**Product**
An electric multi-rotor transport drone that folds for the road, with a hand-held remote.

**Who needs it and why**
Hire firms lend it to contractors who carry tools, lamps and loudspeakers to places without a road, or pull pilot lines. Users change every week. Units get knocked in vans and landed hard.

**Load and flight**
- Payload: 20 kg.
- Hover at full payload: at least 9 minutes, with a fifth of the charge left.
- If one drive fails, it must still come down under control. It may turn as it does so.
- Holds its position by satellite, and is visible at dusk from all round.

**Size and mass**
- At most 2.8 m across, rotors turning.
- Folded and standing: within a 1.4 m circle, 850 mm high.
- At most 30 kg with batteries, for two people to lift.

**Fits with**
- Hire slings ending in shackles with a 10 mm pin and a 16 mm jaw.
- A load 450 mm wide and 250 mm high, standing under the craft before take-off.

**Hard use**
- Survives a landing with twice the take-off weight on one side of its landing gear.
- 0 to 40 °C, light rain, dust.
- Folding and battery changes by hand, without tools.
- A damaged arm is replaced without soldering.

**Business**
- 150 a year, built to order.
- Mid-priced: cost matters, but less than downtime.
- The maker is a small assembly shop. Its suppliers offer castings, composites, printing, electronics, machining, sheet metal, plastics and rubber.

---

## What the brief asks of the lift

The mass budget is 23.5 kg with batteries and remote. Metal tubes and plates may take that to about 27 kg, so I size everything for a take-off mass of 46.3 kg, or 454 N. Each of six rotors then hovers at 76 N. For control in gusts I want twice the weight: 157 N each, 942 N in all.

Load cases:
- full thrust of 157 N at the end of one arm
- a 2 g pull-up with batteries and payload hanging below
- a landing with 908 N on one skid, or 454 N a leg

## How many rotors, and how large

| Option | Result |
|---|---|
| Four rotors, same disc area | Losing one and stopping its opposite leaves two. Fails. |
| Eight rotors, same disc area | About 2.6 m across, but two more arms, motors and controllers |
| Six, 24 inch | About 7.4 kW in hover, 8.6 minutes. Fails. |
| Six, 36 inch, same tip gap | 2.92 m across. Fails. |
| **Six, 30 inch** | 2,462 mm across, 88 mm between tips |

Ideal hover power is T^1.5/√(2ρA) = 623 W a rotor, 3.7 kW in all. With real losses I estimate 5.9 kW. Two 22.2 V, 30 Ah packs in series hold 1,332 Wh. Four fifths of that lasts 10.8 minutes; 22 Ah packs would fall short.

## Drives without gears

| Each rotor | Needs | Motor gives |
|---|---|---|
| Hover, 3,170 rpm | 2.6 N·m | 3.4 N·m rated |
| Full thrust, 4,500 rpm | 5.4 N·m | 6 N·m peak |

The motor meets both directly, so a reducer would only add wear. Full thrust takes 5.4 × 471 = 2.5 kW at the shaft, against 3 kW peak. Two 6901 bearings carry the rotor. The closed bell sheds rain, and channels under it draw air up through the stator. The speed controller lies on a thermal pad in the finned lower half of the pod.

## Folding so that thrust closes the joint

Thrust puts 157 N × 0.565 m = 89 N·m on the hinge. If the arms swung sideways, a vertical pin would carry that as a prying load. Arms that lift off get lost, and their plugs wear. I fold the arms downward: thrust then presses the socket's flange against the fork's front faces. They bear up to 25 mm above the pin, so the 6 mm pin sees about 3.5 kN. Half of that on each side bends it between ear and cheek: 1.75 kN × 8.55 mm / 21.2 mm³ = 706 MPa. It is therefore a shoulder screw of class 12.9, which yields at about 1,100 MPa. But if the faces bear at two thirds of that height, the pin sees 1,059 MPa. A thicker pin and its fatigue must be worked out before release.

The latch holds only the arm's weight, about 8 N·m, or 320 N at 25 mm from the pin. It is a sprung cross bar with a knob at each end, needing about 17 N when pulled back. It rests on a level ledge, so flight can't wedge it. The price is 0.1 mm of play, about 2 mm at the rotor.

Straight down, an arm would reach 623 mm below a pin that is 581 mm above the floor. So the bar drops into a second notch at 65°, where the lamps hang about 15 mm clear. Folded, the craft fits a circle of about 1,220 mm.

Rigid propellers would be in the way: set crosswise on the folded arms, each has about 685 mm of room and is 762 mm long. Each blade therefore pivots on a 10 mm pin, and rotation pulls it straight. At 4,500 rpm it pulls with about 3.3 kN (94 g centred 157 mm out), so yoke and cap hold the pin at both ends.

Flutter sets the blade's thickness. With 5.5 mm at the widest chord I estimate it at about 4,850 rpm at 40 °C, only 8% above the limit; aircraft practice asks for 15 to 20%. The blade is therefore 6.6 mm thick there, and a fifth thicker all the way out; the shank gains less. That makes the outer blade about 1.7 times as stiff in twist and the shank, which gives a third of the twist, about 1.3 times. Together that is 1/(0.66/1.7 + 0.34/1.3) = 1.54 times the stiffness for 1.18 times the inertia. Flutter rises by √(1.54/1.18) = 1.14, to about 5,500 rpm. That is only 2% above 1.2 × 4,500 = 5,400 rpm, too close for an estimate to settle.

## Arms and hub

The arm is a 38 × 1.2 mm aluminium tube. At the socket's mouth the stress is 78.8 N·m / 1,237 mm³ = 64 MPa, against a yield of about 240 MPa. Woven carbon would save about 0.5 kg over six arms, but it can split unseen after a knock and dislikes clamps. The mass limit allows aluminium.

The hub is two 2 mm plates 50 mm apart. An arm's moment becomes about 1.9 kN in each plate, shared by six M4 screws. The side panels are screwed to the forks and act as shear webs.

## Carrying the load past the batteries

The load hangs from an M8 eye in a 6 mm plate. Its four bolts also clamp the saddles on the two rails, so the battery tray carries no payload. Rails, legs and brackets take the load to the hub. At 2 g, packs included, a rail sees 137 N × 0.179 m / 375 mm³ = 65 MPa, about as much as an arm.

The legs are 22 × 1.5 mm tubes splayed 22°. In the hard landing, ignoring help from the rail, each sees 454 N × 0.201 m / 464 mm³ = 197 MPa at its bracket. That calls for 7075, which yields at about 480 MPa. Foam sleeves soften the skids.

## Materials and processes

| Pieces | Material | Process, and what it asks |
|---|---|---|
| Hub plates | 7075 below, 6061 above | laser cut; dowel holes reamed |
| Side panels | 5052 | laser cut, bent at 2 mm radius |
| Cargo plate, propeller cap | 6061, 7075 | laser cut; pin holes reamed |
| Tray, deck, hatch | phenolic laminate | routed; insulates |
| Forks, sockets, brackets, saddles, yokes | 6061; yokes 7075 | milled; inside corners rounded |
| Pod halves, 900 of each | A380 | die-cast with draft, seats machined |
| Motor base, bell, spacer, knobs, mast foot and seat | 6061 | turned; base and bell also milled |
| Motor shaft, latch bar | stainless 420 | turned, hardened; shaft ground |
| Blade pins | stainless 303 | turned |
| Arm tubes, legs, skids, rails, mast | 6061 or 7075 | sawn, drilled where bolted |
| Blades, tees, leg clamps | PA6-GF30 | moulded; even walls |
| Lens | PC | moulded round a core |
| Dome | ABS | thermoformed; a cheap tool suits 150 |
| Gaskets, pad, seals | EPDM, foam | cut from sheet |
| Skid sleeves | foam tube | cut to length |
| Latch springs | stainless 304 | coiled |
| Power board, light boards | FR4 | etched, soldered |

Motors' electrical parts, controllers, packs, bearings, bushes, flight controller, receivers, remote and fasteners are bought.

## Leads across the hinge

Hover draws 5.9 kW / 44.4 V = 133 A through paired 8 AWG leads. Each arm has its own 80 A fuse, so a fault there stops one rotor. A short in the common leads could set the packs alight, so each pack has a 500 A fuse inside, ahead of its socket. Full thrust takes 385 A, 77% of that; a short draws about 50.4 V / 12 mΩ = 4.2 kA, at 1 mΩ a cell. Two power wires and a signal lead run inside the tube and over the hinge pin; a loop in the hub gives the length that folding takes. The motor plugs into its controller as the pod closes. The satellite receiver and compass stand on a mast, away from these currents.

## Building and repairing it

The landing gear comes first, then the hub's floor with power board and forks, the top plate, side panels, arms, hatch, dome and packs. Propellers go on last. To change an arm, remove dome and hatch, unplug its leads, and draw the hinge pin. Straps and thumb screws hold the packs, and hand-turned jack screws hold their plugs.

## Check against the brief

| Target | Verdict |
|---|---|
| 20 kg payload | Calculated thrust is 2.07 times the weight; to be tested |
| 9 minutes | 10.8 calculated at rated capacity; packs at 0 °C give less, to be worked out and tested |
| One drive lost | Four rotors give 628 N against 454 N. Each then needs about 3.9 N·m, above its rating, so land at once. Control and motor heat to be tested. |
| Position, visibility | Receiver and six lamps fitted; to be tested |
| 2.8 m across | Met, 2,462 mm |
| Folded 1.4 m × 850 mm | Met, about 1,220 × 768 mm |
| 30 kg | Estimated at about 27 kg; to be weighed |
| Shackle | Met: 20 mm opening, 8 mm section |
| Load 450 × 250 mm | Met: eye 317 mm up, about 540 mm between legs at 250 mm |
| Hard landing | Legs hold by calculation, 197 MPa against 480. Not shown for the 2 mm plate: each bracket puts 454 N × 0.219 m = 99 N·m into it, so a doubler must be worked out. Plate and nylon joints then need a drop test |
| 0 to 40 °C, rain, dust | To be tested; the hub is vented, so its board is coated |
| Folding, batteries by hand | Met: 17 N at the latch, hand-turned screws at the packs |
| Arm without soldering | Met: its leads unplug in the hub |
| 150 a year, mid-priced | Processes suit it; not costed |

Weak spots, all still open:
- The hinge pin comes close to yielding if the fork's faces bear low, so a thicker one must be worked out.
- Blade flutter is only estimated, and the blades' solid parts, almost 7 mm thick, may hide voids. The first mouldings need a spin test, damp and at 40 °C, and some must be cut open. If they flutter, the blades need a stiffer compound.
- A short in the common leads blows a pack's fuse and drops the whole craft. Burning packs would be worse. The leads need sleeves against chafing, which aren't in the model yet, and the buyer must be asked about the risk that remains.
- The leg brackets' pinch screws need a torque key: 1.2 N·m holds, and about 2 N·m would start to yield the collar, which must be made thicker.

design.py (build123d, millimetres) builds the pieces and their assembly, and ends with product, the parts list, where each made piece names the folder of its shop programs. Its other words: bodies: what moves as one, the first standing still; joins: how the copies of a body hold; joints: a tree, each at 0 in the pose drawn; stops: copies that meet at the end of a range; springs: their two ends; cables: drawn only; order: each copy with the way it comes from, and how far; show: about six seconds of the product at work; beside: lies by the product; carries: the load of its use; yearly: how many are made in a year; spec: the ratings, loads, sizes and flows of such a product; drives: what moves each axis; tools: tool points with their payload; balances: it walks, flies, swims or balances. Part 1 of 3:

FILE: design.py
"""Heavy-lift folding hexacopter: 1700 mm wheelbase, 20 kg payload."""

import functools
import math

from build123d import *


ARMS = 6
ARM_Z = 590  # the arms' axes above the floor
ROTOR_R = 850
ROTOR_ANGLES = (84, 134, 33, 99, 156, 8)  # from +x; the first, third and fifth turn anticlockwise
BLADE_LAGS = ((1, -1), (1, -2), (0, 0), (-3, 3), (-7, 6), (-4, 4))  # each blade on its pivot
TAP_DRILL = {3: 2.5, 4: 3.3, 5: 4.2, 8: 6.8}
CLEAR = {3: 3.4, 4: 4.5, 5: 5.5}
PITCH = {3: 0.5, 4: 0.7, 5: 0.8, 6: 1, 8: 1.25}
LEAD_IN = 0.4

# Hub
PLATE_T, HUB_T, HUB_GAP = 3, 2, 50  # the laminate of tray, hatch and deck; the hub's two plates; the room between them
HUB_FLATS = 432
TAB_W, TAB_BLEND = 50, 40
TOP_TAB_R, BOTTOM_TAB_R = 275, 267
FORK_SCREW_R, FORK_SCREW_Y = (208, 234, 260), 19
POST_D, POST_TAP = 8, 9
EDGE_POST_R = 203
INNER_POST_R, INNER_POST_ANGLE = 110, 12
HATCH_D, HATCH_OPENING = 236, 200  # under the dome; the power board comes out through it
PANEL_R, PANEL_T = 213, 2
PANEL_PLAY, PANEL_BEND, PANEL_FLANGE, PANEL_SCREW_X, PANEL_SCREW_Z = 0.4, 2, 14.5, -45, 18  # screwed to the forks as the hub's shear webs
DOWEL_D, DOWEL_L, DOWEL_DEPTH, DOWEL_HOLE, DOWEL_X = 3, 8, 7, 3.05, (-64, -38)
VENTS, VENT_PITCH, VENT_W, VENT_L = 10, 12, 5, 34
DOME_R, DOME_RISE, DOME_T = 142, 1, 2
DOME_BAND_R, DOME_BAND_H, DOME_RIM_R, DOME_SCREW_R = 144, 12, 156, 150.5
SEAL_T, SEAL_GAP, SEAL_R, SEAL_SPACER = 3, 2, 144, 6
PLATE_NUT = {3: (4.2, 0.9, 6.3, 1.5), 5: (6.4, 1.5, 8.7, 3)}  # press-in nuts: hole, shank, body, height
MAST_Y, MAST_D, MAST_WALL, MAST_L = 182, 8, 1.5, 134
MAST_BORE, MAST_WAY, MAST_BOSS, MAST_LINER = 8.1, 5, 12, (4, 4.8, 153)
FOOT_D, FOOT_T, FOOT_H, FOOT_STUD = 26, 3, 20, 11
SEAT_D, SEAT_T, SEAT_H = 30, 2, 12
ANTENNA = (46, 46, 12)

# Avionics and power
DECK = (84, 76)
DAMPER_D, DAMPER_H, DAMPER_STUD, DAMPER_X, DAMPER_Y = 15, 15, 10, 32, 29
AUTOPILOT, AUTOPILOT_HOLES = (76, 44, 20), (60, 28)
RECEIVER, RECEIVER_Y, AERIAL_H = (56, 36, 16), -80, 70
SIGNAL_HOLE, SIGNAL_HOLE_X = 20, 57
GLAND_D, GLAND_H, GLAND_THREAD, GLAND_X, GLAND_Y = 20, 27, 8, 18, -165  # M20 x 1.5
LEAD_D, LEAD_PITCH, LEAD_BEND, LEAD_LOOP = 6, 6.6, 19, 30
BOARD_D, BOARD_T, BOARD_LIFT = 170, 2.4, 15
BOARD_HOLES, BOARD_HOLE = (132, 76), 3.2
POLE_X, LUG_Y, LUG_HOLE, LUG_W, LUG_T, LUG_L, LUG_BARREL = 13, -64, 8.4, 16, 2, 22, 6.8
TERMINAL_D, TERMINAL_H, TERMINAL_TAP, LUG_WASHER = 17, 13, 12, (8.4, 18, 2)  # DIN 6796, drawn as pressed flat
XT90_R, XT90_PITCH, XT90_PIN = 60, 10.9, 3.8  # Amass XT90PW
XT90_W, XT90_H, XT90_L, XT90_GRIP, XT90_HOOD = 21, 10.4, 24.5, 10, 20
SIGNAL_PLUG_R, SIGNAL_PLUG_Y, SIGNAL_SIDES = 74, 20, (-1, -1, -1, -1, -1, 1)
PLUG_X, PLUG_PITCH, SENSOR_PLUG_Y = 46, 8, -44
SENSOR, SENSOR_Y, SENSOR_WINDOW, SENSOR_HOLES, SENSOR_TAP = (30, 12, 46), -105, 20, 20, 8

# Fold joint; x is measured outward from the hinge pin
PIVOT_R, PIVOT_Z, PIN_D, PIN_L = 285, -9, 6, 45
FORK_W, CHEEK_T, FORK_BACK = 46, 8, -87
STOP_X = 10  # the socket's flange bears on the fork here, and on its underside when folded
FORK_NOSE, FORK_DROP, FORK_CORNER = 12, 8, 6.5
WEB_X, WEB_T, WEB_HOLE, WEB_MOUTH = -50, 14, 23, 25  # the arm's plug passes; both mouths are chamfered for its leads
WINDOW_X, WINDOW = -71, (18, 22)
FORK_TAP = 9.5
LATCH_X, LATCH_Z, LATCH_D, LATCH_TRAVEL = -25, 9, 8, 8  # back to free the arm, and as far forward into the notch of the folded arm
LATCH_STUD, LATCH_PLAY, LEDGE_X, LEDGE_STEP, TAIL_X = 8, 0.1, -29, 3, -31.5
FOLD_REST, NOTCH_W, NOTCH_LIP, EAR_CORNER = 65, 8.5, 2, 4.1  # latched at this angle, the pods hang clear of the floor
KNOB_D, KNOB_L, KNOB_NECK, KNOB_PLAY = 22, 14, 13, 0.2
SPRING_D, SPRING_WIRE, SPRING_COILS, SPRING_FREE, SPRING_L = 8, 0.8, 11, 37, 25  # 3.5, 10 and 17 N: folded, locked and pulled back
SPRING_POCKET, SPRING_SEAT = 8.5, 1
GUIDE_D, GUIDE_L, GUIDE_SUNK, GUIDE_HOLE = 3, 40, 2.5, 4  # a pin in the bar runs through the spring and the web: the bar can't turn, nor the spring leave its seat
GUIDE_WALL, GUIDE_SLOT = 0.6, 0.4  # ISO 8752
STUD_D, STUD_CORE, STUD_RELIEF = 5, 3.8, 1.5
BUSH_D, BUSH_L, BUSH_FLANGE, BUSH_T = 8, 8, 12, 1
EAR_GAP, EAR_T = 14, 6.9
SOCKET_D, SOCKET_END, SOCKET_FLOOR, FLANGE_T, FLANGE_CORNER = 44, 63, 4, 6, 16
FLANGE_CHIN, CHIN_CORNER = -24, 14
PINCH_W, PINCH_H, PINCH_Y, PINCH_X, PINCH_BLEND = 34.5, 15, 29.5, (36, 54), 8.5
SLIT, SLIT_SAW, SLIT_END, SLIT_Y = 1.5, 50, 39, 41.5
KEEL_Z, LOCK_X = -25, 24  # the lock screw's hole lies at the tube's end, where it is hardly bent
CABLE_SLOT, CABLE_SLOT_Z = 26, 2
TUBE_D, TUBE_WALL, TUBE_L, TUBE_BORE, TUBE_HOLE = 38, 1.2, 500, 38.1, 4.2
TUBE_R = PIVOT_R + STOP_X + SOCKET_FLOOR

# Pod; x is measured outward from the rotor's axis
POD_OUTLINE = ((46, 26, 9), (14, 44, 20), (-24, 44, 20), (-69, 19, 9))  # x, y, corner radius
POD_TOP, POD_BOTTOM, POD_WALL, POD_DRAFT, POD_SPLIT = 18, 14, 3, 3, 0.4
POD_EDGES = (1, 7)  # top, bottom
SLEEVE_D, SLEEVE_START, SLEEVE_END = 44, -123, -47
POD_EAR, POD_EAR_T, POD_EAR_BLEND = (31, 62), (6, 6.5), 1.5
POD_HEEL, POD_HEEL_Y = (22, 2), 29.6  # the ears meet here, outside their screws
POD_EAR_X, POD_EAR_PITCH, POD_EAR_Y = -106, 13, 26
POD_SCREW_X, POD_SCREW_PITCH, POD_SCREW_Y, POD_SCREW_SEAT = -5, 22, 37, 5
PEG_X, PEG_D = -85, 4
FINS, FIN_PITCH, FIN_T, FIN_L, FIN_H = 5, 6.5, 2.4, 72, 5
GUARD, GUARD_X, GUARD_Y, GUARD_Z = (16, 6), 33, 20, 24
GASKET_T, POD_STOP_D, POD_STOP_H = 1, 5.8, 0.7  # the stops limit the squeeze to 30%
ESC, ESC_X, ESC_EAR_Y, ESC_EAR_Z = (70, 40, 12), -4, 25, -3
PAD_T, PAD_GAP = 1.5, 1.2
LENS_BASE, LENS_FACE, LENS_H, LENS_WALL = (52, 28), (40, 16), 10, 2
LENS_CORNER, LENS_BOSS, LENS_BOSS_Y, LENS_PILOT = 6, 5.5, 14, 1.8
NOSE_X, NOSE_L, NOSE_DRAFT, LENS_SEAL, LENS_GAP = 46.5, 12, 1.5, 3, 2  # the lens's seat, and its foam gasket free and squeezed
LIGHT_X = 42.6  # the gasket draws the light board against the inside of the nose
LENS_X = NOSE_X + LENS_GAP
LENS_BOSS_H = LENS_X - LIGHT_X
LIGHT_BOARD, LIGHT_HOLE, LIGHT_PLUG_Y = (38, 14, 1.6), 2.5, -2
PHASE_X, PHASE_HOLE, PHASE_PCD, PHASE_PIN, PHASE_PLUG_Z = -32, 13.5, 7.2, (4, 9), (9, 20.5)  # the motor plugs in as the pod is closed

# Motor and propeller; z is measured from the arm's axis
MOTOR_D, BASE_D, BASE_T = 88, 86, 3
PILOT_D, PILOT_H, MOTOR_PCD = 32, 2, 42
BASE_BOSS_D, STATOR_Z, BASE_TUBE_D, BASE_TOP, BASE_BORE = 50, 26, 30, 46, 21.5
INLETS, INLET_W, VANES, VANE_GAP, VANE_R, VANE_H = 8, 8, 12, 10, 25, 3  # the bell's fan draws air in at the base and up through the stator
SPACER_D, SPACER_COLLAR, SHAFT_SHORT = 15, (21, 3), 0.3
BEARING_BORE, BEARING_D, BEARING_W, BEARING_RING, BEARING_SEAT = 12, 24, 6, 15.8, 23.99  # 6901 in M7
STATOR_D, STATOR_H, STATOR_YOKE, SLOTS, TOOTH_W = 80, 18, 56, 36, 2.6
RING_Z, RING_BORE, POLES, MAGNET = 22, 85, 42, (2, 5)
BELL_Z, BELL_T, BELL_PAD_D, BELL_TOP = 48, 5, 34, 55
BELL_LIP, BELL_LIP_BORE, BELL_MOUTH = 3, 81, 0.7
SHAFT_HEAD, SHAFT_HEAD_H, PRESS = 16, 2, 0.04
YOKE_L, YOKE_W, YOKE_END, YOKE_BLOCK, YOKE_CORNER = 86, 30, 24, 30, 3
YOKE_SEAT, CAP_T, PROP_PCD, BLADE_PIVOT = 62, 3, 24, 30
BLADE_PIN, PIN_HEAD, PIN_SPIGOT, PIN_PLAY, PIN_TAP = 10, (13, 1.5), 8, 0.03, 13
ROOT_D, ROOT_T, ROOT_BUSH, ROOT_BORE = 28, 10, 12, 12.05  # the root is bushed
ROOT_WALL, FLUTE_W, FLUTE_DRAFT, EYE_FLUTE = 4, 1.8, 2, (10.5, 7)  # the root is cored along its load: round the eye (radius, end), and under the shank
SHANK_FLUTES = (  # the two ends of each floor, about one wall under the blade's back
    ((13, 10.5, 1), (46, 15.5, 2.5)), ((9, 5.5, 1), (63, 9, 3.5)), ((10.5, 0, 1), (63, 1.5, 2)),
    ((9, -5.5, 1), (60, -6, 0)), ((13, -10, 0.5), (52, -13, -2)), ((26, -15.5, -1.5), (37, -18, -3.5)))
WASHER_BORE, WASHER_D, WASHER_T = 10.2, 22, 0.8
DISC_D, DISC_T, DISC_FREE, DISC_GAP = 20, 0.5, 1.15, 0.9  # DIN 2093 C; its 165 N give the blade 0.6 N m of friction
BLADE_Z = YOKE_SEAT + WASHER_T + ROOT_T / 2
CAP_Z = YOKE_SEAT + ROOT_T + 2 * WASHER_T + DISC_GAP
BLADE_ROWS = (  # from the pivot, leading edge, trailing edge, their heights, thickness
    (12, ROOT_D / 2, -ROOT_D / 2, 0, 0, ROOT_T), (22, 16, -17, 1, -0.5, 9.2), (35, 20, -27, 3, -4, 8.2), (52, 22, -38, 5.5, -8.5, 7),
    (72, 22, -41, 7, -9.5, 6.6), (120, 22, -37, 7.5, -7.5, 6.2), (200, 19, -30, 6.5, -3.5, 5.2),
    (280, 14, -21, 5.5, -0.2, 3.6), (335, 10, -14, 5, 1.8, 2.2), (351, 7, -10, 4.7, 2.5, 1.8))
BLADE_CAMBER, CAMBER_RUN = 0.04, 40  # share of the chord; it grows from the root over this length
BLADE_SECTIONS, BLADE_STOWED = 41, 80
SHANK_RUN, EDGE_CROWN = 40, 0.06  # the root's square section flows into the aerofoil over this length; its edges are crowned by this share of their height
BLADE_LANDS = (1.2, 0.8)  # leading and trailing edge
BLADE_SWING = (-95, 94.8)  # until the root meets the yoke, trailing and leading edge first

# Landing gear and tray
SKID_X, SKID_D, SKID_L, GEAR_WALL = 376, 20, 644, 1.5
FOAM_D, FOAM_L, FOAM_BORE = 42, 200, 19.4
LEG_Y, LEG_D, LEG_L, SPLAY = 90, 22, 562, 22
BRACKET_W, BRACKET_H, BRACKET_CORNER, BRACKET_FLOOR, BRACKET_BORE = 30, 48, 10, 12, 22.1
BRACKET_LUG, BRACKET_LUG_W, BRACKET_BLEND, BRACKET_FOOT, BRACKET_STEP = 29, 14, 6.5, -28, -8
BRACKET_SCREWS = ((22, 0), (-22, 9), (-22, -9))
BRACKET_PINCH, BRACKET_BOLT_Z, BRACKET_SAW = (23, -41), -26, (20, -55)
BRACKET_COLLAR = 15  # a cross-cut as deep as the axis frees this much of the mouth, which its screw closes on the leg at 1.2 N m
TEE_WALL, TEE_WEB, TEE_SPLIT, TEE_BOSS, TEE_BOSS_D, BOLT_HOLE = 3.5, 4, 0.4, 15, 9, 3.2
TEE_L, TEE_LEG, TEE_SCREW, TEE_BOLT = 54, 42, 20, 30
CLAMP_LEG, CLAMP_RAIL, CLAMP_BOLTS = (-15, 40), 44, (28, 32)
CLAMP_SCREWS = ((17, 13),)
RAIL_Z, RAIL_D, RAIL_L = 373, 20, 432
SADDLE_X, SADDLE_T, SADDLE_R, SADDLE_TOP, SADDLE_L = 55, 12, 14, 17, 32
SADDLE_BORE, SADDLE_SLIT, SADDLE_BOLT, SADDLE_SCREW = 20.1, 3, 17, 26
TRAY, TRAY_CORNER = (400, 330), 65
CARGO_T, CARGO_ARM, CARGO_BLEND, CARGO_THREAD = 6, 32, 20, 8
PACK, PACK_CORNER, PACK_X = (95, 250, 85), 10, 48.5
PACK_FACE, PACK_PLUG, PACK_PLUG_Z, THUMB_Y, PACK_FOOT_T = (72, 64), (40, 28, 22), 58, -148, 5
PLUG_NOSE, PLUG_WELL, PLUG_TAP, PLUG_SCREW = (36, 18, 16), (42, 32, 22), 29, 55
GRIP, GRIP_T = (180, 240), 2
STRAP_Y, STRAP_W, STRAP_T, STRAP_SLOT = 78, 25, 1.5, (3.2, 26)
REMOTE, REMOTE_AT = (190, 140, 38), (940, -230, 10)  # x, y, turn

FLOOR_Z = ARM_Z - HUB_GAP / 2
BOTTOM_Z = FLOOR_Z - HUB_T
TOP_Z = ARM_Z + HUB_GAP / 2
ROOF_Z = TOP_Z + HUB_T
BOARD_Z = FLOOR_Z + BOARD_LIFT
HATCH_Z = ROOF_Z + PLATE_T
DECK_Z = HATCH_Z + DAMPER_H
SKID_Z = FOAM_D / 2
TRAY_Z = RAIL_Z + SADDLE_TOP
PACK_Z = TRAY_Z + PLATE_T + GRIP_T
CARGO_Z = RAIL_Z - SADDLE_R - CARGO_T
PACK_SIDE = PACK_X + PACK[0] / 2
TUBE_END = TUBE_R + TUBE_L - ROTOR_R
LOW_BEARING_Z = POD_TOP - PILOT_H
ESC_Z = POD_WALL - POD_BOTTOM + PAD_GAP
LUG_Z = BOARD_Z + BOARD_T + TERMINAL_H + LUG_T  # where a pole's two lugs lie back to back
SIN, COS, TAN = (f(math.radians(SPLAY)) for f in (math.sin, math.cos, math.tan))
LEG_X = SKID_X - (BOTTOM_Z - SKID_Z) * TAN
CLAMP_X = SKID_X - (RAIL_Z - SKID_Z) * TAN
LEG_TO_SKID = (BOTTOM_Z - SKID_Z) / COS
LEG_TO_RAIL = (BOTTOM_Z - RAIL_Z) / COS
LEG_HOLES = (BRACKET_BOLT_Z + BRACKET_FLOOR, BRACKET_FLOOR - LEG_TO_RAIL + CLAMP_BOLTS[0], BRACKET_FLOOR - LEG_TO_SKID + TEE_BOLT)
TUBE_HOLES = (PIVOT_R + LOCK_X - TUBE_R, ROTOR_R + PEG_X - TUBE_R)
RAIL_HOLE = CLAMP_X - CLAMP_BOLTS[1]

UP = (Align.CENTER, Align.CENTER, Align.MIN)
DOWN = (Align.CENTER, Align.CENTER, Align.MAX)
INWARD = (Align.CENTER, Align.MIN, Align.CENTER)
CUT = Mode.SUBTRACT


def turned(x, y, angle):
    c, s = math.cos(math.radians(angle)), math.sin(math.radians(angle))
    return x * c - y * s, x * s + y * c


def ring(count, r, start=0.0, y=0.0):
    return [turned(r, y, start + 360 * k / count) for k in range(count)]


def four(x, y):
    return [(x, y), (-x, y), (-x, -y), (x, -y)]


FORK_HOLES = [(r - PIVOT_R, s * FORK_SCREW_Y) for r in FORK_SCREW_R for s in (1, -1)]
PLATE_FORK_HOLES = [turned(PIVOT_R + x, y, 60 * k) for k in range(ARMS) for x, y in FORK_HOLES]
FORK_DOWELS = list(zip(DOWEL_X, (FORK_SCREW_Y, -FORK_SCREW_Y)))
PLATE_DOWELS = [turned(PIVOT_R + x, y, 60 * k) for k in range(ARMS) for x, y in FORK_DOWELS]
PANEL_SCREWS = [(PANEL_SCREW_X, s * PANEL_SCREW_Z) for s in (1, -1)]
EDGE_POSTS, INNER_POSTS = ring(ARMS, EDGE_POST_R, 30), ring(ARMS, INNER_POST_R, INNER_POST_ANGLE)
POSTS = EDGE_POSTS + INNER_POSTS
DOME_HOLES = ring(4, DOME_SCREW_R, 45)
DAMPERS = four(DAMPER_X, DAMPER_Y)
AUTOPILOT_SCREWS = four(AUTOPILOT_HOLES[0] / 2, AUTOPILOT_HOLES[1] / 2)
SIGNAL_HOLES = [(SIGNAL_HOLE_X, 0), (-SIGNAL_HOLE_X, 0)]
GLANDS = [(GLAND_X, GLAND_Y), (-GLAND_X, GLAND_Y)]
BOARD_POSTS = four(BOARD_HOLES[0] / 2, BOARD_HOLES[1] / 2)
LUGS = [(POLE_X, LUG_Y), (-POLE_X, LUG_Y)]
SENSOR_SCREWS = [(-POLE_X + s * SENSOR_HOLES / 2, SENSOR_Y) for s in (1, -1)]
LEG_SCREWS = [(sx * (LEG_X + x), sy * LEG_Y + y) for sx, sy in four(1, 1) for x, y in BRACKET_SCREWS]
TRAY_SCREWS = four(SADDLE_X, LEG_Y + SADDLE_SCREW)
CARGO_BOLTS = four(SADDLE_X, LEG_Y + SADDLE_BOLT)
STRAP_SLOTS = four(PACK_SIDE + STRAP_T / 2, STRAP_Y)
THUMB_SCREWS = [(PACK_X, THUMB_Y), (-PACK_X, THUMB_Y)]
POD_EAR_HOLES = [(POD_EAR_X + x, y) for x, y in four(POD_EAR_PITCH / 2, POD_EAR_Y)]
POD_HOLES = [(POD_SCREW_X + x, y) for x, y in four(POD_SCREW_PITCH / 2, POD_SCREW_Y)]
ESC_HOLES = [(ESC_X, ESC_EAR_Y), (ESC_X, -ESC_EAR_Y)]
MOTOR_HOLES = ring(4, MOTOR_PCD / 2, 45)
PROP_HOLES = ring(4, PROP_PCD / 2, 45)
BLADE_HOLES = [(BLADE_PIVOT, 0), (-BLADE_PIVOT, 0)]
PHASE_PINS = ring(3, PHASE_PCD / 2, 180)
LENS_HOLES = [(LENS_BOSS_Y, 0), (-LENS_BOSS_Y, 0)]
TEE_SCREWS = [(TEE_SCREW, TEE_SCREW), (-TEE_SCREW, TEE_SCREW)]
TEE_BOLTS = [(0, TEE_BOLT), (0, 0)]
CLAMP_CROSS_BOLTS = [turned(0, CLAMP_BOLTS[0], SPLAY), (-CLAMP_BOLTS[1], 0)]


def outline(corners):
    """A face through corners (x, y) or (x, y, radius)."""
    points, ends, arcs = [Vector(*c[:2]) for c in corners], [], []
    for i, (corner, point) in enumerate(zip(corners, points)):
        back, ahead = ((points[j % len(points)] - point).normalized() for j in (i - 1, i + 1))
        r, half = corner[2] if len(corner) == 3 else 0, math.radians(back.get_angle(ahead)) / 2
        ends.append([point + side * (r / math.tan(half)) for side in (back, ahead)])
        if r:
            arcs.append((ends[-1][0], point + (back + ahead).normalized() * (r / math.sin(half) - r), ends[-1][1]))
    lines = [Edge.make_line(a[1], b[0]) for a, b in zip(ends, ends[1:] + ends[:1]) if (a[1] - b[0]).length > 1e-6]
    with BuildSketch() as sketch:
        add(Face(Wire(lines + [Edge.make_three_point_arc(*arc) for arc in arcs])))
    return sketch.sketch


def revolved(corners):
    """A solid of revolution about z through corners (r, z) or (r, z, radius)."""
    with BuildPart() as solid:
        with BuildSketch(Plane.XZ):
            add(outline(corners))
        revolve(axis=Axis.Z)
    return solid.part


def at_height(points, z):
    return [(x, y, z) for x, y in points]


def tube(d, wall, length):
    with BuildPart() as piece:
        with BuildSketch():
            Circle(d / 2)
            Circle(d / 2 - wall, mode=CUT)
        extrude(amount=length)
    return piece.part


# ---------------------------------------------------------------- hub


def plate_outline(tab_r):
    root = (HUB_FLATS / 2 - TAB_W / 4) / math.cos(math.radians(30))
    tab = ((root, -TAB_W / 2, TAB_BLEND), (tab_r, -TAB_W / 2, 3), (tab_r, TAB_W / 2, 3), (root, TAB_W / 2, TAB_BLEND))
    return outline([(*turned(x, y, 60 * k), r) for k in range(ARMS) for x, y, r in tab])


def hub_plate(tab_r):
    with BuildPart() as plate:
        extrude(plate_outline(tab_r), HUB_T, dir=(0, 0, 1))
        with Locations(PLATE_FORK_HOLES):
            Hole(CLEAR[4] / 2)
        with Locations(POSTS):
            Hole(CLEAR[3] / 2)
    return plate.part


def make_top_plate():
    with BuildPart() as plate:
        add(hub_plate(TOP_TAB_R))
        for d, places in ((PLATE_NUT[3][0], DOME_HOLES), (HATCH_OPENING, [(0, 0)]), (MAST_BOSS + 0.2, [(0, MAST_Y)])):
            with Locations(places):
                Hole(d / 2)
    return plate.part


def make_hatch():
    with BuildPart() as hatch:
        Cylinder(HATCH_D / 2, PLATE_T, align=UP)
        for d, places in ((CLEAR[3], INNER_POSTS), (CLEAR[4], DAMPERS), (SIGNAL_HOLE, SIGNAL_HOLES)):
            with Locations(places):
                Hole(d / 2)
    return hatch.part


def make_bottom_plate():
    with BuildPart() as plate:
        add(hub_plate(BOTTOM_TAB_R))
        for d, places in ((CLEAR[4], LEG_SCREWS), (CLEAR[3], BOARD_POSTS + SENSOR_SCREWS), (GLAND_D + 0.2, GLANDS), (DOWEL_HOLE, PLATE_DOWELS)):
            with Locations(places):
                Hole(d / 2)
    return plate.part


PANEL_TURN = 360 / ARMS
PANEL_CORNER_X = (PANEL_R - PANEL_T - FORK_W / 4) / math.cos(math.radians(30)) - PIVOT_R  # where its back meets a fork's flank
PANEL_HALF = ((PANEL_R - PANEL_T) / 2 - FORK_W / 2) / math.cos(math.radians(30))
PANEL_H = HUB_GAP - PANEL_PLAY


def make_side_panel():
    """Its outer face lies on z = 0; a flange at either end lies on a fork's flank."""
    def flange(along, off):
        x, z = turned(along, -off, -PANEL_TURN)
        return PANEL_HALF + x, PANEL_T + z

    inside = PANEL_T * math.tan(math.radians(PANEL_TURN / 2))
    half = [(PANEL_HALF, PANEL_T, PANEL_BEND + PANEL_T), flange(PANEL_FLANGE, 0), flange(PANEL_FLANGE, PANEL_T), (*flange(inside, PANEL_T), PANEL_BEND)]
    x, z = flange(PANEL_SCREW_X - PANEL_CORNER_X, PANEL_T / 2)
    with BuildPart() as panel:
        with BuildSketch(Plane.XZ):
            add(outline(half + [(-corner[0], *corner[1:]) for corner in reversed(half)]))
        extrude(amount=PANEL_H / 2, both=True)
        with BuildSketch():
            with GridLocations(VENT_PITCH, 0, VENTS, 1):
                RectangleRounded(VENT_W, VENT_L, 2)
        extrude(amount=PANEL_T, mode=CUT)
        with Locations([Location((s * x, y, z), (0, s * PANEL_TURN, 0)) for s in (1, -1) for _, y in PANEL_SCREWS]):
            Cylinder(CLEAR[4] / 2, PANEL_T + 1, mode=CUT)
    return panel.part


def dome_body(inset):
    """The dome filled solid, with its skin moved in by inset; the rim's underside lies on z = 0."""
    r, band, step, rim = DOME_R - inset, DOME_BAND_R - inset, DOME_BAND_H - inset / 2, DOME_T - inset
    start = 9  # the sphere leaves the band at this latitude
    foot, middle = (turned(r, 0, a) for a in (start, 50))
    with BuildPart() as dome:
        with BuildSketch(Plane.XZ) as section:
            with BuildLine():
                Polyline((0, DOME_RISE + r), (0, -5), (DOME_RIM_R, -5), (DOME_RIM_R, rim), (band + 0.6, rim), (band, step), (foot[0] + 0.8, step + 3), (foot[0], DOME_RISE + foot[1]))
                ThreePointArc((foot[0], DOME_RISE + foot[1]), (middle[0], DOME_RISE + middle[1]), (0, DOME_RISE + r))
            make_face()
            fillet(section.vertices().sort_by_distance((band + 0.6, rim, 0))[0], 2 + inset)
            fillet(section.vertices().sort_by_distance((band, step, 0))[0], 5 - inset)
            fillet(section.vertices().sort_by_distance((foot[0] + 0.8, step + 3, 0))[0], 3 + inset)
        revolve(axis=Axis.Z)
    return dome.part


def make_dome():
    with BuildPart() as dome:
        add(dome_body(0))
        add(dome_body(DOME_T), mode=CUT)
        with Locations(DOME_HOLES):
            Hole(CLEAR[3] / 2)
    return dome.part


def make_dome_seal():
    with BuildPart() as seal:
        with BuildSketch():
            Circle(DOME_RIM_R)
            Circle(SEAL_R, mode=CUT)
            with Locations(DOME_HOLES):
                Circle(SEAL_SPACER / 2, mode=CUT)
        extrude(amount=SEAL_T)
    return seal.part


def make_deck():
    with BuildPart() as deck:
        with BuildSketch():
            RectangleRounded(*DECK, 8)
        extrude(amount=PLATE_T)
        with Locations(DAMPERS):
            Hole(CLEAR[4] / 2)
        with Locations(AUTOPILOT_SCREWS):
            Hole(CLEAR[3] / 2)
    return deck.part


def make_mast_foot():
    r, c = MAST_BOSS / 2, LEAD_IN
    with BuildPart() as foot:
        add(revolved([(0, -FOOT_STUD), (r - 0.7, -FOOT_STUD), (r, 0.7 - FOOT_STUD), (r, -2), (r - 0.7, -2), (r - 0.7, 0), (FOOT_D / 2, 0), (FOOT_D / 2, FOOT_T - c),
                      (FOOT_D / 2 - c, FOOT_T), (r, FOOT_T, 1), (r, FOOT_H - c), (r - c, FOOT_H), (0, FOOT_H)]))
        with Locations((0, 0, FOOT_H)):
            CounterBoreHole(MAST_WAY / 2, MAST_BORE / 2, FOOT_H - FOOT_T)
    return foot.part


def make_mast():
    return tube(MAST_D, MAST_WALL, MAST_L)


def make_antenna_seat():
    """The mast ends on z = 0."""
    r, c = MAST_BOSS / 2, LEAD_IN
    with BuildPart() as seat:
        add(revolved([(0, -SEAT_H), (r - c, -SEAT_H), (r, c - SEAT_H), (r, 0, 1), (SEAT_D / 2 - c, 0), (SEAT_D / 2, c), (SEAT_D / 2, SEAT_T), (0, SEAT_T)]))
        with Locations(Location((0, 0, -SEAT_H), (180, 0, 0))):
            CounterBoreHole(MAST_WAY / 2, MAST_BORE / 2, SEAT_H)
    return seat.part


def make_power_board():
    with BuildPart() as board:
        Cylinder(BOARD_D / 2, BOARD_T, align=UP)
        pins = [p for s in (1, -1) for p in ring(ARMS, XT90_R, y=s * XT90_PITCH / 2)]
        for d, places in ((BOARD_HOLE, BOARD_POSTS), (LUG_HOLE, LUGS), (XT90_PIN, pins)):
            with Locations(places):
                Hole(d / 2)
    return board.part


# ---------------------------------------------------------------- fold joint


def fork_side():
    top, under, heel = HUB_GAP / 2, PIVOT_Z - STOP_X, BOTTOM_TAB_R - PIVOT_R
    return outline([(FORK_BACK, -top, 2), (heel - 2, -top), (heel + 1, under, FORK_CORNER), (STOP_X, under, FORK_NOSE),
                    (STOP_X, top - FORK_DROP, 1), (TOP_TAB_R - PIVOT_R, top), (FORK_BACK, top, 2)])


def fork_gaps():
    """The room between the cheeks, before and behind the web."""
    with BuildSketch() as gaps:
        for start, end in ((WEB_X + WEB_T / 2, STOP_X + 20), (FORK_BACK - 20, WEB_X - WEB_T / 2)):
            with Locations(((start + end) / 2, 0)):
                RectangleRounded(end - start, FORK_W - 2 * CHEEK_T, FORK_CORNER)
    return gaps.sketch


def make_fork():
    with BuildPart() as fork:
        with BuildSketch(Plane.XZ):
            add(fork_side())
            with Locations((LATCH_X, LATCH_Z)):
                SlotOverall(2 * LATCH_TRAVEL + LATCH_D, LATCH_D + LATCH_PLAY, mode=CUT)
            with Locations((WINDOW_X, 0)):
                RectangleRounded(*WINDOW, FORK_CORNER, mode=CUT)
            with Locations((0, PIVOT_Z)):
                Circle(PIN_D / 2, mode=CUT)
        extrude(amount=FORK_W / 2, both=True)
        extrude(fork_gaps(), HUB_GAP, both=True, mode=CUT)
        with Locations(Plane.YZ.offset(WEB_X + WEB_T / 2)):
            with Locations((0, LATCH_Z, -POCKET_DEPTH)):
                CounterSinkHole(GUIDE_HOLE / 2, SPRING_POCKET / 2, WEB_T, 118)
        with Locations([Location((WEB_X + s * WEB_T / 2, 0, PIVOT_Z), (0, 90 * s, 0)) for s in (1, -1)]):
            CounterSinkHole(WEB_HOLE / 2, WEB_MOUTH / 2, WEB_T, 118)
        for turn in (0, 180):
            with Locations(Rot(turn, 0, 0) * Pos(0, 0, HUB_GAP / 2)):
                with Locations(FORK_HOLES):
                    Hole(4 / 2, FORK_TAP)
            with Locations(Rot(turn, 0, 0) * Location(Plane.XZ.offset(FORK_W / 2))):
                with Locations(PANEL_SCREWS):
                    Cylinder(4 / 2, FORK_TAP, align=DOWN, mode=CUT)
        with Locations(at_height(FORK_DOWELS, -HUB_GAP / 2)):
            Cylinder(DOWEL_D / 2, DOWEL_DEPTH, align=UP, mode=CUT)
    return fork.part


SPRING_X = LATCH_X - LATCH_D / 2 + SPRING_SEAT - SPRING_L
POCKET_DEPTH = WEB_X + WEB_T / 2 - SPRING_X - (SPRING_POCKET - SPRING_D) / 2 / math.tan(math.radians(118 / 2))  # the spring's rim sits on the drill's cone
KNOB_Y = FORK_W / 2 + KNOB_PLAY


def ear_side():
    """Locked, the latch bar lies on a level ledge and against a step, so nothing wedges it, and lifting the arm takes all load off it.
    As the arm goes down, the bar rides the tail's rim and drops into a notch, whose lower jaw carries the arm and whose upper lip keeps it down."""
    def folded(x, z):
        x, z = turned(x, z - PIVOT_Z, FOLD_REST)
        return x, z + PIVOT_Z

    ledge, step, seat = LATCH_Z - (LATCH_D + LATCH_PLAY) / 2, LATCH_X + LATCH_D / 2, LATCH_X + LATCH_TRAVEL
    top, under, end = SOCKET_D / 2 + 1, FLANGE_CHIN - 2, seat + LATCH_D / 2 + 0.5
    jaw = folded(seat - LATCH_D / 2 - 1, ledge)
    notch = [(jaw[0], under), (*jaw, 1), (*folded(end, ledge), EAR_CORNER), (*folded(end, ledge + NOTCH_W), EAR_CORNER), (*folded(seat - NOTCH_LIP, ledge + NOTCH_W), 1)]
    tail = [(TAIL_X, PIVOT_Z - 3, 4), (TAIL_X, PIVOT_Z + 7, 10), (LEDGE_X, ledge, 1), (step, ledge, EAR_CORNER), (step, LATCH_Z + LEDGE_STEP, 2)]
    return outline([(STOP_X + 1, under), *notch, *tail, (2, top), (STOP_X + 1, top)])


def flange_section():
    side, top = FORK_W / 2, SOCKET_D / 2
    return outline([(-side, FLANGE_CHIN, CHIN_CORNER), (side, FLANGE_CHIN, CHIN_CORNER), (side, top, FLANGE_CORNER), (-side, top, FLANGE_CORNER)])


def sleeve_section():
    """The socket's sleeve, with the lug for its pinch screws and a keel for the tube's lock screw."""
    r = SOCKET_D / 2 - 0.1
    flank, keel = r * math.sqrt(0.5), r * math.sqrt(2) + KEEL_Z
    with BuildSketch() as section:
        Circle(r)
        with Locations((PINCH_W / 2, 0)):
            RectangleRounded(PINCH_W, PINCH_H, 1)
        fillet(section.vertices().sort_by_distance((r, 0, 0))[:2], PINCH_BLEND)
        add(outline([(-flank, -flank), (-keel, KEEL_Z, 3), (keel, KEEL_Z, 3), (flank, -flank)]))
    return section.sketch


def make_socket():
    with BuildPart() as socket:
        for y in (EAR_GAP / 2, -EAR_GAP / 2 - EAR_T):
            with BuildSketch(Plane.XZ.offset(y)):
                add(ear_side())
                with Locations((0, PIVOT_Z)):
                    Circle(BUSH_D / 2, mode=CUT)
            extrude(amount=EAR_T)
        with BuildSketch(Plane.YZ.offset(STOP_X)):
            add(flange_section())
        extrude(amount=TAIL_X - STOP_X - 1, mode=Mode.INTERSECT)
        with BuildSketch(Plane.YZ.offset(STOP_X)):
            add(flange_section())
        extrude(amount=FLANGE_T)
        with BuildSketch(Plane.YZ.offset(STOP_X + FLANGE_T)):
            add(sleeve_section())
        extrude(amount=SOCKET_END - STOP_X - FLANGE_T)
        with Locations(Plane.YZ.offset(SOCKET_END)):
            CounterSinkHole(TUBE_BORE / 2, TUBE_BORE / 2 + LEAD_IN, SOCKET_END - STOP_X - SOCKET_FLOOR, 90)
        with BuildSketch(Plane.YZ.offset(STOP_X)):
            with Locations((0, CABLE_SLOT_Z)):
                SlotOverall(CABLE_SLOT, EAR_GAP - 0.4, rotation=90)
        extrude(amount=SOCKET_FLOOR, mode=CUT)
        with BuildSketch():
            with Locations((SLIT_END + SLIT_SAW / 2, SLIT_Y)):
                SlotCenterToCenter(SLIT_SAW, SLIT_SAW)
        extrude(amount=SLIT / 2, both=True, mode=CUT)
        with Locations([(x, PINCH_Y, 0) for x in PINCH_X]):
            Cylinder(CLEAR[4] / 2, PINCH_H / 2, align=DOWN, mode=CUT)
            Cylinder(4 / 2, PINCH_H / 2, align=UP, mode=CUT)
        with Locations((LOCK_X, 0, 0)):
            Cylinder(4 / 2, -KEEL_Z, align=DOWN, mode=CUT)
    return socket.part


def make_latch_bar():
    core, r, root, tip = STUD_CORE / 2, STUD_D / 2, KNOB_Y + STUD_RELIEF, KNOB_Y + LATCH_STUD
    half = [(LATCH_D / 2, KNOB_Y - LEAD_IN), (LATCH_D / 2 - LEAD_IN, KNOB_Y), (core, KNOB_Y), (core, root), (r, root), (r, tip - r + core), (core, tip), (0, tip)]
    with BuildPart() as bar:
        add(revolved([(r, -z) for r, z in reversed(half)] + half))
        with Locations(Plane.YZ.reverse().offset(LATCH_D / 2)):
            CounterBoreHole(GUIDE_D / 2, SPRING_POCKET / 2, SPRING_SEAT)
    return bar.part


KNOB_PROFILE = ((0, 0), (KNOB_NECK / 2, 0), (KNOB_NECK / 2, 2), (KNOB_D / 2, 6, 2), (KNOB_D / 2, KNOB_L, 6), (0, KNOB_L))


def make_latch_knob():
    with BuildPart() as knob:
        add(revolved(KNOB_PROFILE))
        with Locations(Rot(180, 0, 0)):
            Hole(STUD_D / 2, LATCH_STUD + 2)
    return knob.part


def make_latch_spring():
    return tube(SPRING_D, SPRING_WIRE, SPRING_L)


def make_arm_tube():
    with BuildPart() as arm:
        add(tube(TUBE_D, TUBE_WALL, TUBE_L))
        with Locations([Location((0, 0, z), (0, 90, 0)) for z in TUBE_HOLES]):
            Cylinder(TUBE_HOLE / 2, TUBE_D, align=UP, mode=CUT)
    return arm.part


# ---------------------------------------------------------------- pod


def pod_plan(inset=0):
    with BuildSketch() as plan:
        add(outline([(x, -y, r) for x, y, r in reversed(POD_OUTLINE)] + list(POD_OUTLINE)))
        if inset:
            offset(amount=-inset)
    return plan.sketch


def pod_body(inset, depth, edge):
    start = -inset / 6  # the room reaches past the split
    with BuildPart() as body:
        with BuildSketch(Plane.XY.offset(start)):
            add(pod_plan(inset))
        extrude(amount=depth - inset - start, taper=POD_DRAFT)
        fillet(body.edges().group_by(Axis.Z)[-1], edge)
    return body.part


def along_x(corners):
    """A solid of revolution about x, through corners (r, x)."""
    with BuildPart() as solid:
        add(revolved(corners), rotation=(0, 90, 0))
    return solid.part


@functools.cache
def pod_room(top):
    """What the die's core forms in a half of the pod. Both halves are drawn open toward -z."""
    depth = POD_TOP if top else POD_BOTTOM
    with BuildPart() as room:
        add(pod_body(POD_WALL, depth, max(POD_EDGES[not top] - POD_WALL, 1.5)))
        add(along_x([(0, SLEEVE_START - 10), (TUBE_D / 2, SLEEVE_START - 10), (TUBE_D / 2, TUBE_END), (0, TUBE_END + 1.5)]))
        with BuildSketch(Plane.XY.offset(-1)):
            with Locations((LENS_X - 1, 0)):
                Rectangle(12, 2 * LENS_BOSS_Y + LENS_BOSS + 1)
        extrude(amount=LENS_BOSS / 2 + 1.1, taper=5)
        with BuildSketch(Plane.XY.offset(depth)):
            for x, y in POD_HOLES:
                with Locations((x, y + math.copysign(2.5, y))):
                    SlotCenterToCenter(5, 7.6 if top else 12.6, rotation=90)
        extrude(amount=-depth - 2, taper=2, mode=CUT)
        if not top:
            with BuildSketch(Plane.XY.offset(depth - 1)):
                with Locations(ESC_HOLES):
                    Circle(3.7)
            extrude(amount=1 - depth - ESC_EAR_Z, taper=2, mode=CUT)
            with BuildSketch(Plane.XY.offset(TUBE_D / 2 + 0.5)):
                with Locations((PEG_X, 0)):
                    Circle(PEG_D / 2)
            extrude(amount=-TUBE_WALL - 1, taper=3, mode=CUT)
    return room.part


def nose_plan():
    with BuildSketch() as plan:
        with Locations((NOSE_X - NOSE_L / 2, 0)):
            Rectangle(NOSE_L, LENS_BASE[0] + 1)
    return plan.sketch


def pod_nose():
    """Half of the flat seat for the lens's gasket."""
    with BuildPart() as nose:
        extrude(nose_plan(), LENS_BASE[1] / 2, taper=NOSE_DRAFT)
        fillet(nose.edges().filter_by(Axis.X).group_by(Axis.Z)[-1], LENS_CORNER)
    return nose.part


@functools.cache
def pod_casting(top):
    depth = POD_TOP if top else POD_BOTTOM
    with BuildPart() as pod:
        add(pod_body(0, depth, POD_EDGES[not top]))
        add(along_x([(0, SLEEVE_START - 2), (SLEEVE_D / 2, SLEEVE_START, 1), (SLEEVE_D / 2, SLEEVE_END - 0.5, 2.5), (0, SLEEVE_END + 2)]))
        with BuildSketch():
            with Locations((POD_EAR_X, 0)):
                RectangleRounded(*POD_EAR, 4)
        ear = POD_SPLIT + POD_EAR_T[not top]
        extrude(amount=ear, taper=POD_DRAFT)
        roots = pod.edges().filter_by(Axis.X).filter_by_position(Axis.Z, ear - 0.01, ear + 0.01)
        fillet(roots.filter_by_position(Axis.Y, -SLEEVE_D / 2, SLEEVE_D / 2), POD_EAR_BLEND)
        add(pod_nose())
        if not top:
            with BuildSketch(Plane.XY.offset(depth - 0.5)):
                with GridLocations(0, FIN_PITCH, 1, FINS):
                    SlotOverall(FIN_L, FIN_T)
            extrude(amount=FIN_H + 0.5, taper=POD_DRAFT)
            fillet(pod.edges(Select.LAST).group_by(Axis.Z)[0], 0.8)
            with BuildSketch(Plane.XY.offset(depth - 2.5)):
                with Locations((GUARD_X, GUARD_Y), (GUARD_X, -GUARD_Y)):
                    SlotOverall(*GUARD)
            extrude(amount=GUARD_Z - depth + 2.5, taper=POD_DRAFT)
            with BuildSketch(Plane.XY.offset(POD_SCREW_SEAT)):
                for x, y in POD_HOLES:
                    with Locations((x, y + math.copysign(5, y))):
                        SlotCenterToCenter(10, 6.4, rotation=90)
            extrude(amount=depth, taper=-2, mode=CUT)
        split(bisect_by=Plane.XY.offset(POD_SPLIT))
        add(pod_room(top), mode=CUT)
        if not top:
            with BuildSketch(Plane.XY.offset(POD_SPLIT)):
                with Locations(POD_HOLES):
                    Circle(POD_STOP_D / 2)
                with Locations((POD_EAR_X, POD_HEEL_Y), (POD_EAR_X, -POD_HEEL_Y)):
                    SlotOverall(*POD_HEEL)
            extrude(amount=-POD_STOP_H, taper=POD_DRAFT)
    return pod.part


POD_TAP, ESC_TAP = 8.5, 7.8


def make_pod_top():
    with BuildPart() as pod:
        add(pod_casting(True))
        with Locations((0, 0, POD_TOP)):
            CounterSinkHole(PILOT_D / 2, PILOT_D / 2 + LEAD_IN, None, 90)
        for d, places in ((CLEAR[4], MOTOR_HOLES), (PHASE_HOLE, [(PHASE_X, 0)]), (CLEAR[3], POD_EAR_HOLES)):
            with Locations(places):
                Hole(d / 2)
        with Locations(POD_HOLES):
            Cylinder(3 / 2, POD_SPLIT + POD_TAP, align=UP, mode=CUT)
    return pod.part


def make_pod_bottom():
    with BuildPart() as pod:
        add(pod_casting(False))
        for d, places in ((CLEAR[3], POD_HOLES), (3, POD_EAR_HOLES)):
            with Locations(places):
                Hole(d / 2)
        with Locations(ESC_HOLES):
            Cylinder(3 / 2, ESC_TAP - ESC_EAR_Z, align=UP, mode=CUT)
    return pod.part


def make_pod_gasket():
    """A splash guard for the joint of the halves; the pod is open to the tube, and its controller is potted."""
    with BuildPart() as gasket:
        with BuildSketch() as strip:
            add(pod_plan())
            add(nose_plan())
            add(pod_plan(POD_WALL), mode=CUT)
            with Locations([(x, y + 1) for x, y in POD_HOLES[:2]]):
                SlotCenterToCenter(2, POD_STOP_D + 4, rotation=90)
            with Locations(POD_HOLES[:2]):
                Circle(POD_STOP_D / 2 + 0.1, mode=CUT)
            split(bisect_by=Plane.XZ.reverse().offset(TUBE_D / 2))
            split(bisect_by=Plane.YZ.offset(LENS_X - LENS_SEAL), keep=Keep.BOTTOM)
        extrude(amount=GASKET_T / 2, both=True)
    return gasket.part


def lens_body(inset):
    with BuildPart() as body:
        for (w, h), z in ((LENS_BASE, 0), ([side - 0.1 for side in LENS_BASE], 1), (LENS_FACE, LENS_H - inset)):
            with BuildSketch(Plane.XY.offset(z)):
                RectangleRounded(w - 2.2 * inset, h - 2.2 * inset, LENS_CORNER - inset)
        loft(ruled=True)
        fillet(body.edges().group_by(Axis.Z)[-1], 3 - inset)
    return body.part


def make_lens():
    with BuildPart() as lens:
        add(lens_body(0))
        add(lens_body(LENS_WALL), mode=CUT)
        with BuildSketch(Plane.XY.offset(LENS_H - 1)):
            with Locations(LENS_HOLES):
                Circle(LENS_BOSS / 2 + 0.1)
        extrude(amount=1 - LENS_H - LENS_BOSS_H, taper=0.7)
        with BuildSketch(Plane.XY.offset(-LENS_BOSS_H)):
            with Locations(LENS_HOLES):
                Circle(LENS_PILOT / 2)
        extrude(amount=LENS_BOSS_H + LENS_H - LENS_WALL, taper=0.5, mode=CUT)
    return lens.part


def make_lens_gasket():
    """Unsqueezed; it sticks to the lens's rim, on z = 0."""
    with BuildPart() as gasket:
        with BuildSketch():
            RectangleRounded(*LENS_BASE, LENS_CORNER)
            RectangleRounded(*LENS_FACE, 2, mode=CUT)
        extrude(amount=-LENS_SEAL)
    return gasket.part


def make_light_board():
    with BuildPart() as board:
        Box(*LIGHT_BOARD, align=UP)
        with Locations(LENS_HOLES):
            Hole(LIGHT_HOLE / 2)
    return board.part


# ---------------------------------------------------------------- motor and propeller


def radial_slot(r, width):
    """An air passage along x, from a round end at r out through the motor's rim."""
    with BuildSketch() as slot:
        SlotCenterPoint(((r + MOTOR_D / 2 + width / 2) / 2, 0), (r, 0), width)
    return slot.sketch


def make_motor_base():
    c, pilot, seat, tube_r = LEAD_IN, PILOT_D / 2 - 0.025, BEARING_SEAT / 2, BASE_TUBE_D / 2 - 0.025
    low, high, deck = LOW_BEARING_Z + BEARING_W, BASE_TOP - BEARING_W, POD_TOP + BASE_T
    with BuildPart() as base:
        add(revolved([(seat + c, LOW_BEARING_Z), (pilot - c, LOW_BEARING_Z), (pilot, LOW_BEARING_Z + c), (pilot, POD_TOP), (BASE_D / 2, POD_TOP),
                      (BASE_D / 2, deck - c), (BASE_D / 2 - c, deck), (BASE_BOSS_D / 2, deck), (BASE_BOSS_D / 2, STATOR_Z), (tube_r, STATOR_Z),
                      (tube_r, BASE_TOP - 1), (tube_r - c, BASE_TOP), (seat + c, BASE_TOP), (seat, BASE_TOP - c), (seat, high),
                      (BASE_BORE / 2, high), (BASE_BORE / 2, low), (seat, low), (seat, LOW_BEARING_Z + c)]))
        with Locations(MOTOR_HOLES):
            Hole(4 / 2)
        with Locations((PHASE_X, 0)):
            Hole(PHASE_HOLE / 2)
        with BuildSketch(Plane.XY.offset(POD_TOP)):
            with PolarLocations(0, INLETS, 180 / INLETS):
                add(radial_slot(MOTOR_PCD / 2, INLET_W))
        extrude(amount=STATOR_Z - POD_TOP, mode=CUT)
    return base.part

def make_bearing_spacer():
    """It backs the upper inner ring while the shaft is pressed in against an anvil under the lower one; its collar centres it in the base.
    Its length is matched to the base's shoulders within 0.02, which the bearings' own play takes up."""
    bore, r, length = BEARING_BORE / 2 + 0.1, SPACER_D / 2, BASE_TOP - LOW_BEARING_Z - 2 * BEARING_W
    collar, low, high = SPACER_COLLAR[0] / 2, (length - SPACER_COLLAR[1]) / 2, (length + SPACER_COLLAR[1]) / 2
    return revolved([(bore, 0), (r, 0), (r, low), (collar, low), (collar, high), (r, high), (r, length), (bore + LEAD_IN, length), (bore, length - LEAD_IN)])


def make_bell():
    """Closed on top, with a radial fan below. With its shaft and magnet ring it is balanced to G6.3, by epoxy putty inside the ring's skirt."""
    c, lip, deck, bore = LEAD_IN, RING_BORE / 2 - 0.025, BELL_Z + BELL_T, BEARING_BORE / 2
    with BuildPart() as bell:
        add(revolved([(bore, BELL_Z), (BELL_LIP_BORE / 2, BELL_Z), (BELL_LIP_BORE / 2, BELL_Z - BELL_LIP), (lip - c, BELL_Z - BELL_LIP),
                      (lip, BELL_Z - BELL_LIP + c), (lip, BELL_Z), (MOTOR_D / 2, BELL_Z), (MOTOR_D / 2, deck, 1.5), (BELL_PAD_D / 2, deck, 1),
                      (BELL_PAD_D / 2, BELL_TOP - c), (BELL_PAD_D / 2 - c, BELL_TOP), (bore + BELL_MOUTH, BELL_TOP), (bore, BELL_TOP - BELL_MOUTH)]))
        with Locations(PROP_HOLES):
            Hole(3 / 2)
        with BuildSketch(Plane.XY.offset(BELL_Z + VANE_H)):
            with PolarLocations(0, VANES, 180 / VANES):
                add(radial_slot(VANE_R, VANE_GAP))
        extrude(amount=-VANE_H - BELL_LIP, mode=CUT)
    return bell.part


SHAFT_Z = LOW_BEARING_Z + SHAFT_SHORT  # the retainer clamps inner rings, spacer and shim against the bell
SHAFT_TAP, SHAFT_SEATS = 12, (BEARING_BORE + 0.006, BEARING_BORE + PRESS, SHAFT_HEAD - 0.05)  # k5 in the bearings


def make_motor_shaft():
    c, top, (r, seat, head) = LEAD_IN, BELL_TOP + SHAFT_HEAD_H, (d / 2 for d in SHAFT_SEATS)
    with BuildPart() as shaft:
        add(revolved([(0, SHAFT_Z), (r - c, SHAFT_Z), (r, SHAFT_Z + 1), (r, BELL_Z), (seat, BELL_Z + 0.5), (seat, BELL_TOP, 0.5),
                      (head, BELL_TOP), (head, top - c), (head - c, top), (0, top)]))
        with Locations((0, 0, SHAFT_Z)):
            Cylinder(5 / 2, SHAFT_TAP, align=UP, mode=CUT)
    return shaft.part


def yoke_plan():
    end, block = YOKE_L / 2, YOKE_BLOCK / 2
    half = [(end, YOKE_END / 2 - 1, 10), (block, YOKE_W / 2, 20)]
    half += [(-x, y, r) for x, y, r in reversed(half)]
    return outline(half + [(-x, -y, r) for x, y, r in half])


def make_propeller_yoke():
    with BuildPart() as yoke:
        with BuildSketch(Plane.XY.offset(BELL_TOP)):
            add(yoke_plan())
        extrude(amount=YOKE_SEAT - BELL_TOP)
        with BuildSketch(Plane.XY.offset(YOKE_SEAT)):
            RectangleRounded(YOKE_BLOCK, YOKE_W - 2, YOKE_CORNER)
        extrude(amount=CAP_Z - YOKE_SEAT)
        with Locations((0, 0, BELL_TOP)):
            Cylinder(SHAFT_HEAD / 2, SHAFT_HEAD_H + 0.5, align=UP, mode=CUT)
        with Locations(PROP_HOLES):
            Cylinder(CLEAR[3] / 2, CAP_Z, align=UP, mode=CUT)
        with Locations([Location((x, y, BELL_TOP), (180, 0, 0)) for x, y in BLADE_HOLES]):
            CounterSinkHole(BLADE_PIN / 2, BLADE_PIN / 2 + LEAD_IN, None, 90)
    return yoke.part


PIN_TOP = CAP_Z + CAP_T - 0.3


def make_blade_pin():
    """Pressed into the yoke from below; the cap sits on its shoulder, so that it carries the blade in double shear."""
    seat, journal, spigot, head, c = (BLADE_PIN + PRESS) / 2, (BLADE_PIN - PIN_PLAY) / 2, (PIN_SPIGOT - PIN_PLAY) / 2, PIN_HEAD[0] / 2, LEAD_IN
    with BuildPart() as pin:
        add(revolved([(0, BELL_TOP - PIN_HEAD[1]), (head, BELL_TOP - PIN_HEAD[1]), (head, BELL_TOP), (seat, BELL_TOP, 0.3), (seat, YOKE_SEAT - 0.5), (journal, YOKE_SEAT),
                      (journal, CAP_Z - c), (journal - c / 2, CAP_Z), (spigot, CAP_Z), (spigot, PIN_TOP - c), (spigot - c, PIN_TOP), (0, PIN_TOP)]))
        with Locations((0, 0, PIN_TOP)):
            Hole(5 / 2, PIN_TAP)
    return pin.part


def make_propeller_cap():
    with BuildPart() as cap:
        extrude(yoke_plan(), CAP_T, dir=(0, 0, 1))
        with Locations(PROP_HOLES):
            Hole(CLEAR[3] / 2)
        with Locations(BLADE_HOLES):
            Hole(PIN_SPIGOT / 2)
    return cap.part


def mean_line(u, x, lead, trail, lead_z, trail_z):
    """The point at the share u of a section's chord, midway between its back and its face."""
    camber = BLADE_CAMBER * (lead - trail) * min(1, max(0, x - BLADE_ROWS[0][0]) / CAMBER_RUN)
    return Vector(x, lead + (trail - lead) * u, lead_z + (trail_z - lead_z) * u + 4 * camber * u * (1 - u))


def aerofoil(*row):
    """A section of the blade: cambered, thickest at a third of the chord, with a crowned land at either edge. Toward the root the lands grow to its full height."""
    run = min(1, (row[0] - BLADE_ROWS[0][0]) / SHANK_RUN)
    square = 1 - run * run * (3 - 2 * run)
    lands = [land + (row[-1] - land) * square for land in BLADE_LANDS]
    ends = [EDGE_CROWN * land / (row[1] - row[2]) for land in lands]

    def point(u, side):
        land = lands[0] + (lands[1] - lands[0]) * u
        swell = (row[-1] - land) * 2.6 * math.sqrt(u) * (1 - u)
        return mean_line(ends[0] + u * (1 - sum(ends)), *row[:-1]) + Vector(0, 0, side * (land + swell) / 2)

    steps = [k / 8 for k in range(9)]
    back, face = ([point(t * t, side) for t in steps] for side in (1, -1))
    return Wire([Edge.make_spline(back, parameters=steps), Edge.make_spline([back[-1], mean_line(1, *row[:-1]), face[-1]], parameters=[0, 0.5, 1]),
                 Edge.make_spline(face[::-1], parameters=steps), Edge.make_spline([face[0], mean_line(0, *row[:-1]), back[0]], parameters=[0, 0.5, 1])])


def blade_sections():
    """Rows at even steps, on curves through the given ones that never overshoot."""
    rows, out = BLADE_ROWS, []
    rates = [[(v - u) / (b[0] - a[0]) for u, v in zip(a, b)] for a, b in zip(rows, rows[1:])]
    slopes = [rates[0], *([2 * p * q / (p + q) if p * q > 0 else 0 for p, q in zip(a, b)] for a, b in zip(rates, rates[1:])), rates[-1]]
    for i in range(BLADE_SECTIONS):
        x = rows[0][0] + (rows[-1][0] - rows[0][0]) * i / (BLADE_SECTIONS - 1)
        k = max(j for j, row in enumerate(rows[:-1]) if row[0] <= x)
        h = rows[k + 1][0] - rows[k][0]
        t = (x - rows[k][0]) / h
        out.append([(1 + 2 * t) * (1 - t) ** 2 * a + t * (1 - t) ** 2 * h * p + t * t * (3 - 2 * t) * b + t * t * (t - 1) * h * q
                    for a, b, p, q in zip(rows[k], rows[k + 1], slopes[k], slopes[k + 1])])
    return out


def eye_flute():
    r, end = EYE_FLUTE
    with BuildSketch() as flute:
        with BuildLine() as path:
            Line((end, r), (0, r))
            CenterArc((0, 0), r, 90, 180)
            Line((0, -r), (end, -r))
        SlotArc(path.wire(), FLUTE_W)
    return flute.sketch


def shank_flute(start, end):
    start, end = Vector(start), Vector(end)
    run, middle = end - start, (start + end) / 2
    with BuildPart() as flute:
        with BuildSketch(Plane.XY.offset(max(start.Z, end.Z) + 1)):
            SlotCenterPoint((middle.X, middle.Y), (start.X, start.Y), FLUTE_W)
        extrude(amount=-ROOT_T, taper=-FLUTE_DRAFT)
        split(bisect_by=Plane(start, z_dir=run.cross(Vector(-run.Y, run.X))), keep=Keep.BOTTOM)
    return flute.part


@functools.cache
def make_blade_ccw():
    """Its root flows into the aerofoil without a step, and the aerofoil lies above the root, so that its pull offsets the lift's moment on the eye.
    A propeller's two blades are weighed and paired to 0.05 g; what is left is sanded off on a balancer."""
    r, half, flat = ROOT_D / 2, ROOT_T / 2, ROOT_D / 2 - EDGE_CROWN * ROOT_T
    with BuildPart() as blade:
        with BuildSketch(Plane.YZ):
            with BuildLine():
                Polyline((flat, half), (0, half), (0, -half), (flat, -half))
                Spline((flat, -half), (r, 0), (flat, half))
            make_face()
        revolve(axis=Axis.Z, revolution_arc=180)
        extrude(blade.faces().filter_by(Plane.YZ), BLADE_ROWS[0][0], dir=(1, 0, 0))
        add(Solid.make_loft([aerofoil(*row) for row in blade_sections()]))
        add([shank_flute(*ends) for ends in SHANK_FLUTES], mode=CUT)
        for side in (1, -1):
            with BuildSketch(Plane.XY.offset(side * ROOT_WALL / 2)):
                add(eye_flute())
            extrude(amount=side * (half - ROOT_WALL / 2), taper=-FLUTE_DRAFT, mode=CUT)
        Hole(ROOT_BORE / 2)
    return blade.part


def make_blade_cw():
    with BuildPart() as blade:
        add(mirror(make_blade_ccw(), Plane.XZ, mode=Mode.PRIVATE))
    return blade.part


# ---------------------------------------------------------------- landing gear and tray


def bracket_holes():
    """The bracket's z runs up the leg; these places lie on its slanted top, facing out of it."""
    return [Rot(0, SPLAY, 0) * Pos(x, y, 0) for x, y in BRACKET_SCREWS]
